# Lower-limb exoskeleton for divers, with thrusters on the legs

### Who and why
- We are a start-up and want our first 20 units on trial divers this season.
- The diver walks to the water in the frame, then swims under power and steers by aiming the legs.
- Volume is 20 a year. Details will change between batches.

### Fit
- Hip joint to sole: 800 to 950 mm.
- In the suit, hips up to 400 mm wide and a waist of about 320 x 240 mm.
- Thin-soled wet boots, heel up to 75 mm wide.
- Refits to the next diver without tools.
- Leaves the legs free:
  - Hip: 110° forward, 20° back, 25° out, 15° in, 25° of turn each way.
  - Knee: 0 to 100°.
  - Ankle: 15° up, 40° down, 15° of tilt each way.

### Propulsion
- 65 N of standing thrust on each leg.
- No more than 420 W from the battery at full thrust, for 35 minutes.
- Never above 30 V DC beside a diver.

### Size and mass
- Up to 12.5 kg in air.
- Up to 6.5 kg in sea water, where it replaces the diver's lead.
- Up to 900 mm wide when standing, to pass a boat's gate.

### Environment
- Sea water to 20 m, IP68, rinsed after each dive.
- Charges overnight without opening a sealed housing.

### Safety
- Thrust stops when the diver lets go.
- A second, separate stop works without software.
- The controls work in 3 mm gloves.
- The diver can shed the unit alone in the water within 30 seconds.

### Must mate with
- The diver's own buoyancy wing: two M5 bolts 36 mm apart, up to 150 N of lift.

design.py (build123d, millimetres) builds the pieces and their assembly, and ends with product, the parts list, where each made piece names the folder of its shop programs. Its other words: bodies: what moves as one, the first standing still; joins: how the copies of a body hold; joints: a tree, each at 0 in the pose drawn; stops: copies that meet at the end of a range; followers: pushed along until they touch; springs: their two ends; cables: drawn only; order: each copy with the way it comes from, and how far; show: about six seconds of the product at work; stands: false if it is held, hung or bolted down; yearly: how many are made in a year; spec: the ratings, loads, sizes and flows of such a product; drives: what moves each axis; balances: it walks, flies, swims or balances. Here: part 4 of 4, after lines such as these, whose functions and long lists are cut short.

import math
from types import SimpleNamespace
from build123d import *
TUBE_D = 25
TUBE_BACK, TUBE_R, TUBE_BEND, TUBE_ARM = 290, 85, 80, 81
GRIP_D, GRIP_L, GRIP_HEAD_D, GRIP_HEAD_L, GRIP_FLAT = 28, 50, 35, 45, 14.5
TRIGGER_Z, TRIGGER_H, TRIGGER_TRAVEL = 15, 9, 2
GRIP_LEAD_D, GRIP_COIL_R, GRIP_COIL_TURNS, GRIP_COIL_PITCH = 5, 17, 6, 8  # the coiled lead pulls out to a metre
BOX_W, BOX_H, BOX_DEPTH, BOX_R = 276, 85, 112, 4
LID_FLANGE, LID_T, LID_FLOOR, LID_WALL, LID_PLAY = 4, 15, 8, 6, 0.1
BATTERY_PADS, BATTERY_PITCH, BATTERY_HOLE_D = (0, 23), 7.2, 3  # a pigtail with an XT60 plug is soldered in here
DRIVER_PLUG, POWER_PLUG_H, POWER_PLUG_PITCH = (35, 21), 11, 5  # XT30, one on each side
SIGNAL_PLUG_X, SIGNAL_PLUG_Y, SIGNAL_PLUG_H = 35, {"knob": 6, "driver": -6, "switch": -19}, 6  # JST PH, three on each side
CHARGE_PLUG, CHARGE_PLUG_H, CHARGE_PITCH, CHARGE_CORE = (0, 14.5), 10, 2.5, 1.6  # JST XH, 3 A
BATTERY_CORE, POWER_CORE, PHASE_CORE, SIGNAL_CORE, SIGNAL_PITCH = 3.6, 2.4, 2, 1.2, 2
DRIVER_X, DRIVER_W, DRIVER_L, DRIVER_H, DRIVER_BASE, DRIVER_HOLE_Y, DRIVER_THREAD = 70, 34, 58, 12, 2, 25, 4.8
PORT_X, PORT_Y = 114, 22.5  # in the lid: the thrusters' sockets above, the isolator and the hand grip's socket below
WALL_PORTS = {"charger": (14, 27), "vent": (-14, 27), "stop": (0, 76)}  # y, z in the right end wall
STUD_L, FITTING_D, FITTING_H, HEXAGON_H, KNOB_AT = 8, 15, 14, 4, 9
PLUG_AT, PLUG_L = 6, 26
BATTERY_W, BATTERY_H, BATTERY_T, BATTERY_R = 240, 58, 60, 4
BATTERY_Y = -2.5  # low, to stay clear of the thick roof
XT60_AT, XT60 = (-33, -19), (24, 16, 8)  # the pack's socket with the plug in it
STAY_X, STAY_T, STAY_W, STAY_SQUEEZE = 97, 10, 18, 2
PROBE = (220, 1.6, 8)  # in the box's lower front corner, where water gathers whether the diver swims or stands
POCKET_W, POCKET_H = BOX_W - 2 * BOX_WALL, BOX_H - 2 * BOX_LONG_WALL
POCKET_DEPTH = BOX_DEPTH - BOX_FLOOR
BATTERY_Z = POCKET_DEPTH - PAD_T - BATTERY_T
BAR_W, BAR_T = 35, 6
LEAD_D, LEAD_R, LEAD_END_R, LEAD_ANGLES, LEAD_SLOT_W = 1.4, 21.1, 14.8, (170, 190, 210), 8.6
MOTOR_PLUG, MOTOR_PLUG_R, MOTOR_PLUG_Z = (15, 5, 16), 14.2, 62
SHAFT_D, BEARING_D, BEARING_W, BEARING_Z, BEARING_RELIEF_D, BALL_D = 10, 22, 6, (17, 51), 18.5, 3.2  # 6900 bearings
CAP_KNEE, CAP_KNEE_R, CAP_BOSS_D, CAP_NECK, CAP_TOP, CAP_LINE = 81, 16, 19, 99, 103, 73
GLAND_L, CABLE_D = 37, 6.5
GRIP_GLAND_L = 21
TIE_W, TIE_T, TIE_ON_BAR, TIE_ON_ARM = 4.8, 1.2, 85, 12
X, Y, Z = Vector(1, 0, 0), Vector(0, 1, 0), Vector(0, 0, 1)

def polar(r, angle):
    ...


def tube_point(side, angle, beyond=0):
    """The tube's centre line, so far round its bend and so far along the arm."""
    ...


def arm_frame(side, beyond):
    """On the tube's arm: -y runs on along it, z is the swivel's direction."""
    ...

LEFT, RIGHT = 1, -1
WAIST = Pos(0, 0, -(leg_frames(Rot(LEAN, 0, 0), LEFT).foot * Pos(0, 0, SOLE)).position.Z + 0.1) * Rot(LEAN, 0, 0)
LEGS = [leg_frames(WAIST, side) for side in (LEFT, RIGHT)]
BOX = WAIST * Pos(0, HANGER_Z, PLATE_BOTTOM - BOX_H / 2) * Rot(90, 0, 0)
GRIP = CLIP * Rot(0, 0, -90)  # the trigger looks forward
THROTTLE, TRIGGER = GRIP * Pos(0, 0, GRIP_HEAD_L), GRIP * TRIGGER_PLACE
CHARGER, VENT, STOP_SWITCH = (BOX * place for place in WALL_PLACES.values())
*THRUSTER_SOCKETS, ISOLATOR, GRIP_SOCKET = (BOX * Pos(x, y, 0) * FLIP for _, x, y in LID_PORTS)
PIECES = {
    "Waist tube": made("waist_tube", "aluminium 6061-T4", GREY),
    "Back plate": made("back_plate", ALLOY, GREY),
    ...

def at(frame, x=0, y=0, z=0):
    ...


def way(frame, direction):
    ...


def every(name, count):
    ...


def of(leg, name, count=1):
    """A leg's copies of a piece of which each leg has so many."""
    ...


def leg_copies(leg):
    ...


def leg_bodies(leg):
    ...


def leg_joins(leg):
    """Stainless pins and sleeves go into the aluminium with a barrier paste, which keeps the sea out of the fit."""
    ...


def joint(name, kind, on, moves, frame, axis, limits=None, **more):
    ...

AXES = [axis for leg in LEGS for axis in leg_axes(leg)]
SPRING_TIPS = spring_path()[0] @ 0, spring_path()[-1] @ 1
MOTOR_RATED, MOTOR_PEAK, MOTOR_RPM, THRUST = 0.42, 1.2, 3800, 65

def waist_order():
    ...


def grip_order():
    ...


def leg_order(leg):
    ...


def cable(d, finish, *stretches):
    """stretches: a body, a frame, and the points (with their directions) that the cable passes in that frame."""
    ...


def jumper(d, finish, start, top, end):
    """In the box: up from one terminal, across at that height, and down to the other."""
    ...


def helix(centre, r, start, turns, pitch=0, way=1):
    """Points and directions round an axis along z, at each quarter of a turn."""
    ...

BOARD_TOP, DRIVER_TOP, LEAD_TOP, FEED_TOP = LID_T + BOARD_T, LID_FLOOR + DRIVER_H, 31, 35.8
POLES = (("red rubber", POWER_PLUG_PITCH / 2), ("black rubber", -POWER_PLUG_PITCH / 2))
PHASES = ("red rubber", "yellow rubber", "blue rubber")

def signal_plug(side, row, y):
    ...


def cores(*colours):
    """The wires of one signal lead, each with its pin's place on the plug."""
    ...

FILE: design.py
def box_cables():
    """The four leads between box and lid lie in loops: the lid draws back 120, and they are unplugged."""
    (pad_x, pad_y), (socket_x, socket_y), z = BATTERY_PADS, XT60_AT, BATTERY_Z - XT60[2] / 2
    socket_y, runs = socket_y + BATTERY_Y, []
    for finish, s in (("red rubber", 1), ("black rubber", -1)):
        x, apart = pad_x + s * BATTERY_PITCH / 2, s * (BATTERY_CORE / 2 + 0.1)
        turn = helix((8 - DRIVER_X, (pad_y + socket_y) / 2, z), (pad_y - socket_y) / 2 + apart, 270, 0.5, way=-1)
        runs.append(cable(BATTERY_CORE, finish, ("waist", BOX, ((socket_x - XT60[0] / 2, socket_y - apart, z), -X), *turn, ((x - 15, pad_y + apart, z), X), ((x, pad_y, z - 15), -Z), ((x, pad_y, BOARD_TOP), -Z))))
    wall, (charger_y, charger_z), (_, stop_z) = STUD_L - BOX_W / 2, WALL_PORTS["charger"], WALL_PORTS["stop"]
    for finish, s in (("red rubber", -1), ("black rubber", 1)):  # charging socket
        plug_x, plug_y, high = CHARGE_PLUG[0] + s * CHARGE_PITCH / 2, CHARGE_PLUG[1], FEED_TOP - 2
        loop = helix((-PORT_X, charger_y - 12, charger_z + 3.5), 10 + s, 90, 1, -3.5)
        runs.append(cable(CHARGE_CORE, finish, ("waist", BOX, ((plug_x, plug_y, BOARD_TOP + CHARGE_PLUG_H), Z), ((plug_x - 9, plug_y + s - 1, high), -X), ((-DRIVER_X + 8, 8 + s, high), -X),
                                                ((-STAY_X, charger_y - 2 + s, high - 2), -X), *loop, ((wall, charger_y + s, charger_z), -X))))
    for s, wires in ((LEFT, cores("red", "orange")), (RIGHT, cores("red", "white", "black", "green", "yellow", "blue"))):  # isolator, hand grip
        runs += [cable(SIGNAL_CORE, finish, ("waist", BOX, (signal_plug(s, "knob", y), Z), ((s * (SIGNAL_PLUG_X + 8), SIGNAL_PLUG_Y["knob"] + y, LEAD_TOP - 1), X * s),
                                             ((s * (STAY_X - 5), y + 5 - PORT_Y, LEAD_TOP - 3), X * s), ((s * PORT_X, 0.7 * y - PORT_Y, LID_FLOOR), -Z))) for finish, y in wires]
    gap_x, gap_y = -(BATTERY_W + POCKET_W) / 4 + 2, (BATTERY_Y - BATTERY_H / 2 - POCKET_H / 2) / 2
    for s, wires in ((LEFT, cores("red", "yellow")), (RIGHT, cores("orange", "brown"))):  # leak probe, stop switch
        for finish, y in wires:
            loop = helix((s * (DRIVER_X - 10), SIGNAL_PLUG_Y["switch"] + 11, LEAD_TOP + 1.5), 11 - y, 270, 1, 1.5, s)
            to_probe = [((DRIVER_X + 8 + y, gap_y, BATTERY_Z + 4), Z), ((DRIVER_X + 8 + y, gap_y - 1, POCKET_DEPTH - PROBE[2]), Z)]
            to_stop = [((-STAY_X, y - 14, LEAD_TOP + 3), -X), ((gap_x, y, BATTERY_Z + 1), Z), ((gap_x, y, stop_z - 5.5), Z), ((wall, y, stop_z), -X)]
            runs.append(cable(SIGNAL_CORE, finish, ("waist", BOX, (signal_plug(s, "switch", y), Z), *loop, *(to_probe if s == LEFT else to_stop))))
    return runs


def grip_cables():
    """From the lid round the box's right end, through its coil and up into the grip; there it parts for throttle and trigger."""
    out, foot, low = -PLUG_AT - PLUG_L, 7 - GRIP_L, -PORT_Y - GRIP_COIL_R
    side = -BOX_W / 2 - 2 * GRIP_COIL_R - 6
    coil = helix((side, low + GRIP_COIL_R, BOX_DEPTH + 40), GRIP_COIL_R, 270, GRIP_COIL_TURNS, GRIP_COIL_PITCH)
    lead = cable(GRIP_LEAD_D, "black rubber",
                 ("waist", BOX, ((-PORT_X, -PORT_Y, -FITTING_H), -Z), ((-PORT_X, -PORT_Y, out), -Z), ((-PORT_X - 28, -PORT_Y - 8, out - 28), -X), ((-PORT_X - 56, low, out), Z), ((side - 25, low, BOX_DEPTH), Z), *coil),
                 ("hand grip", GRIP, ((15, 30, -GRIP_L - GRIP_GLAND_L - 75), (0.3, -0.5, 0.8)), ((0, 0, -GRIP_L - GRIP_GLAND_L), Z), ((0, 0, foot), Z)))
    throttle = [cable(SIGNAL_CORE, finish, ("hand grip", GRIP, ((-1, y * 0.7, foot), Z), ((-1, y, GRIP_HEAD_L - STUD_L), Z))) for finish, y in cores("red", "white", "black")]
    trigger = [cable(SIGNAL_CORE, finish, ("hand grip", GRIP, ((1, y * 0.5, foot), Z), ((1, y * 0.7, TRIGGER_Z - 5.5), Z), ((GRIP_FLAT - STUD_L, y * 0.7, TRIGGER_Z), X)))
               for finish, y in cores("red", "green", "yellow", "blue", "black")]
    return [lead, *throttle, *trigger]


def thruster_cables(leg):
    """The bight behind the hip lets the leg swing right up, and the one below it lets the thigh be set to its longest."""
    s, n, behind, end = leg.side, leg.name, BAR_W / 2 + CABLE_D / 2, -PLUG_AT - PLUG_L
    port, arm, inside, under = (s * PORT_X, PORT_Y), WAIST * arm_frame(s, TIE_ON_ARM), CAP_NECK - 6, (TUBE_D + CABLE_D) / 2
    round_bend = [(tuple(tube_point(s, angle) - Z * under), (s * polar(1, angle)[0], -polar(1, angle)[1], 0)) for angle in (50, TUBE_BEND)]
    feed = [jumper(POWER_CORE, finish, (s * DRIVER_PLUG[0], DRIVER_PLUG[1] + y, BOARD_TOP + POWER_PLUG_H), FEED_TOP, (s * (DRIVER_X - 8), 15 + y, DRIVER_TOP)) for finish, y in POLES]
    feed += [jumper(SIGNAL_CORE, finish, signal_plug(s, "driver", y), LEAD_TOP - 3, (s * (DRIVER_X - 8), SIGNAL_PLUG_Y["driver"] + y, DRIVER_TOP)) for finish, y in cores("white", "black")]
    for k, finish in enumerate(PHASES):
        y = (k - 1) * (PHASE_CORE + 0.1)
        feed.append(jumper(PHASE_CORE, finish, (s * (DRIVER_X + 10), y + 15, DRIVER_TOP), 27.5, (s * PORT_X, y + PORT_Y, LID_FLOOR)))
        feed.append(cable(PHASE_CORE, finish, (f"{n} thigh", leg.thruster * Rot(0, 0, LEAD_ANGLES[1]), ((0, y, inside), -Z), ((MOTOR_PLUG_R, 2 * y, MOTOR_PLUG_Z + MOTOR_PLUG[2]), -Z))))
    return [*feed, cable(
        CABLE_D, "black rubber",
        ("waist", BOX, ((*port, -FITTING_H), -Z), ((*port, end), -Z), ((s * (PORT_X + 20), PORT_Y + 13, end - 24), (s * 20, 13, 0)), ((s * (PORT_X + 40), PORT_Y + 26, end), (s * 0.2, 0, 1))),
        ("waist", WAIST, *round_bend),
        ("waist", arm, ((0, 0, -under), -Y), ((0, -26, -41), -Z), ((0, 2, -125), (0, 0.1, -1)), ((0, -22, -160), -Y)),
        (f"{n} thigh bar", leg.hip, ((0, 68, -85), Z), ((0, 44, -61), -Y), ((0, behind, -TIE_ON_BAR), -Z), ((s * 30, 118, -TIE_ON_BAR - 85), (s * 0.6, 0, -1))),
        (f"{n} thigh", leg.thruster, ((0, 0, CAP_TOP + GLAND_L), -Z), ((0, 0, inside), -Z)))]


def stride(swing, stance, hip, knee, ankle, splay, turns):
    return {"move": {"left splay": splay, "right splay": splay,
                     f"{swing} hip": hip, f"{swing} knee": knee, f"{swing} ankle": ankle, f"{swing} swivel": 10, f"{swing} roll": 8,
                     f"{stance} hip": -16, f"{stance} knee": 22, f"{stance} ankle": 42, f"{stance} swivel": -6, f"{stance} roll": -8,
                     "left propeller": 360 * turns, "right propeller": 360 * turns}, "seconds": 1.1}


product = {
    "name": "Lower-limb diving exoskeleton with knee thrusters",
    "yearly": 20,
    "pieces": PIECES,
    "bodies": {"waist": [], "isolator knob": ["Isolator knob-1"], "stop key": ["Stop key-1"], "hand grip": ["Hand grip-1", "Grip gland-1", "Throttle-1", "Trigger-1", "Trigger guard-1", *every("Guard screw", 2)],
               "throttle knob": ["Throttle knob-1"], "trigger": ["Trigger button-1"], **leg_bodies(LEGS[0]), **leg_bodies(LEGS[1])},
    "joins": [*[[part, "Box-1", "glue"] for part in ("Battery pad-1", "Leak probe-1", *every("Battery cradle", 4))], ["Battery strap-1", "Battery-1", "tie"],
              ["Back pad-1", "Belt keeper-1", "glue"], ["Grip clip-1", "Belt-1", "sew"], *[join for leg in LEGS for join in leg_joins(leg)]],
    "joints": [
        *[axis for axis, _ in AXES],
        joint("isolator", "hinge", "waist", "isolator knob", ISOLATOR, -Z, (0, 90), holds_by=["Isolator knob-1", "Isolator-1"]),
        joint("hand grip", "slide", "waist", "hand grip", GRIP, Z, (0, GRIP_L + GRIP_GLAND_L), comes_out=True, holds_by=["Hand grip-1", "Grip clip-1"]),
        joint("throttle", "hinge", "hand grip", "throttle knob", THROTTLE, -Z, (0, 270), holds_by=["Throttle knob-1", "Throttle-1"]),
        joint("trigger", "slide", "hand grip", "trigger", TRIGGER, -Z, (0, TRIGGER_TRAVEL)),  # the button's own spring returns it
        joint("stop key", "slide", "waist", "stop key", STOP_SWITCH, Z, (0, 15), comes_out=True, holds_by=["Stop key-1", "Stop switch-1"]),
    ],
    "stops": [{"joint": axis["name"], "at": end, "between": pair} for axis, pairs in AXES for end, pair in zip(axis.get("range", ()), pairs)],
    "followers": [{"joint": f"{link.name} latch", "between": [link.lever, link.bar], "toward": -1} for c in map(leg_copies, LEGS) for link in (c.thigh, c.shank)],
    "springs": [{"copy": link.spring, "from": [link.name, at(link.frame, *SPRING_TIPS[0])], "to": [f"{link.name} latch", at(link.frame, *SPRING_TIPS[1])]}
                for c in map(leg_copies, LEGS) for link in (c.thigh, c.shank)],
    "drives": [{"joint": f"{leg.name} propeller", "by": [*of(leg, "Stator"), *of(leg, "Rotor")], "rated": MOTOR_RATED, "peak": MOTOR_PEAK, "speed": MOTOR_RPM * 6, "brake": False} for leg in LEGS],
    # Rails: 22.2 V from the battery (25.2 V full, which is safe beside a diver in water; 19 A at full thrust, 40 A at most) to J1; from there through a 15 A fuse and a relay to each
    # speed controller (J2, J3), and through a 1 A fuse and the isolator (J4) to the 5 V 0.5 A converter, which feeds the processor, the hand grip (J6) and the leak probe (J7).
    # The stop switch (J5) and a transistor that only the trigger's making contact turns on lie in series with both relay coils and with the precharge; the trigger's breaking contact
    # goes to the processor on a core of its own. When the diver lets go, either one takes the supply from both drives. The drives start only with the throttle at zero, and stop
    # when its signal leaves 0.5 to 4.5 V. The trigger's lamp flashes to warn of a leak, a low battery, a welded relay or a fault in the grip.
    # Each controller is precharged for 0.3 s before its relay closes, through a 50 mA resettable fuse and 100 ohm.
    # Ahead of both drives' fuses, relays and precharge lies a third relay, for 30 A, whose coil only the stop switch feeds, from behind the isolator: a welded relay can't defeat the key, and the coil can't drain the battery when the isolator is off.
    # The battery is charged in the shut box at 2 A: from the capped socket to J10, and through a diode, which keeps the socket's pins dead, and a 3 A fuse to J1.
    # Each motor is sensorless and has no brake: its controller takes a pulse from J8 or J9, and drives it by the three 1.5 mm2 cores of one cable, which has a plug at each end.
    # The signal plugs are keyed by their number of poles. The leak probe's two cores lie on poles 1 and 2, the stop switch's and the isolator's on 2 and 3; their other poles are empty.
    "cables": [*box_cables(), *grip_cables(), *[run for leg in LEGS for run in thruster_cables(leg)]],
    "order": [*waist_order(), *leg_order(LEGS[0]), *leg_order(LEGS[1]), *grip_order()],
    "show": [
        {"move": {"isolator": 90, "hand grip": GRIP_L + GRIP_GLAND_L}, "seconds": 0.4},
        {"move": {"trigger": TRIGGER_TRAVEL}, "seconds": 0.2},
        {"move": {"throttle": 200, "left propeller": 360, "right propeller": 360}, "seconds": 0.3},
        stride("left", "right", 48, 70, -12, 14, 4), stride("right", "left", 48, 70, -12, 0, 7), stride("left", "right", 30, 30, 15, -8, 10), stride("right", "left", 30, 30, 15, -8, 13),
        {"move": {**{f"{leg.name} {name}": 0 for leg in LEGS for name in ("splay", "swivel", "hip", "knee", "ankle", "roll")}, "left propeller": 360 * 15, "right propeller": 360 * 15,
                  "throttle": 0, "trigger": 0}, "seconds": 1},
    ],
    "stands": False,  # it is worn
    "balances": True,  # the diver does the walking and the swimming
    "spec": {
        "grams": 11900,
        "volts": 22.2, "watts": 420, "run_hours": 0.845, "ip": 68,
        "loads": [{"on": of(leg, "Motor housing")[0], "newtons": THRUST, "way": way(leg.thruster, Z), "at": at(leg.thruster, z=BEARING_Z[0])} for leg in LEGS],
    },
}
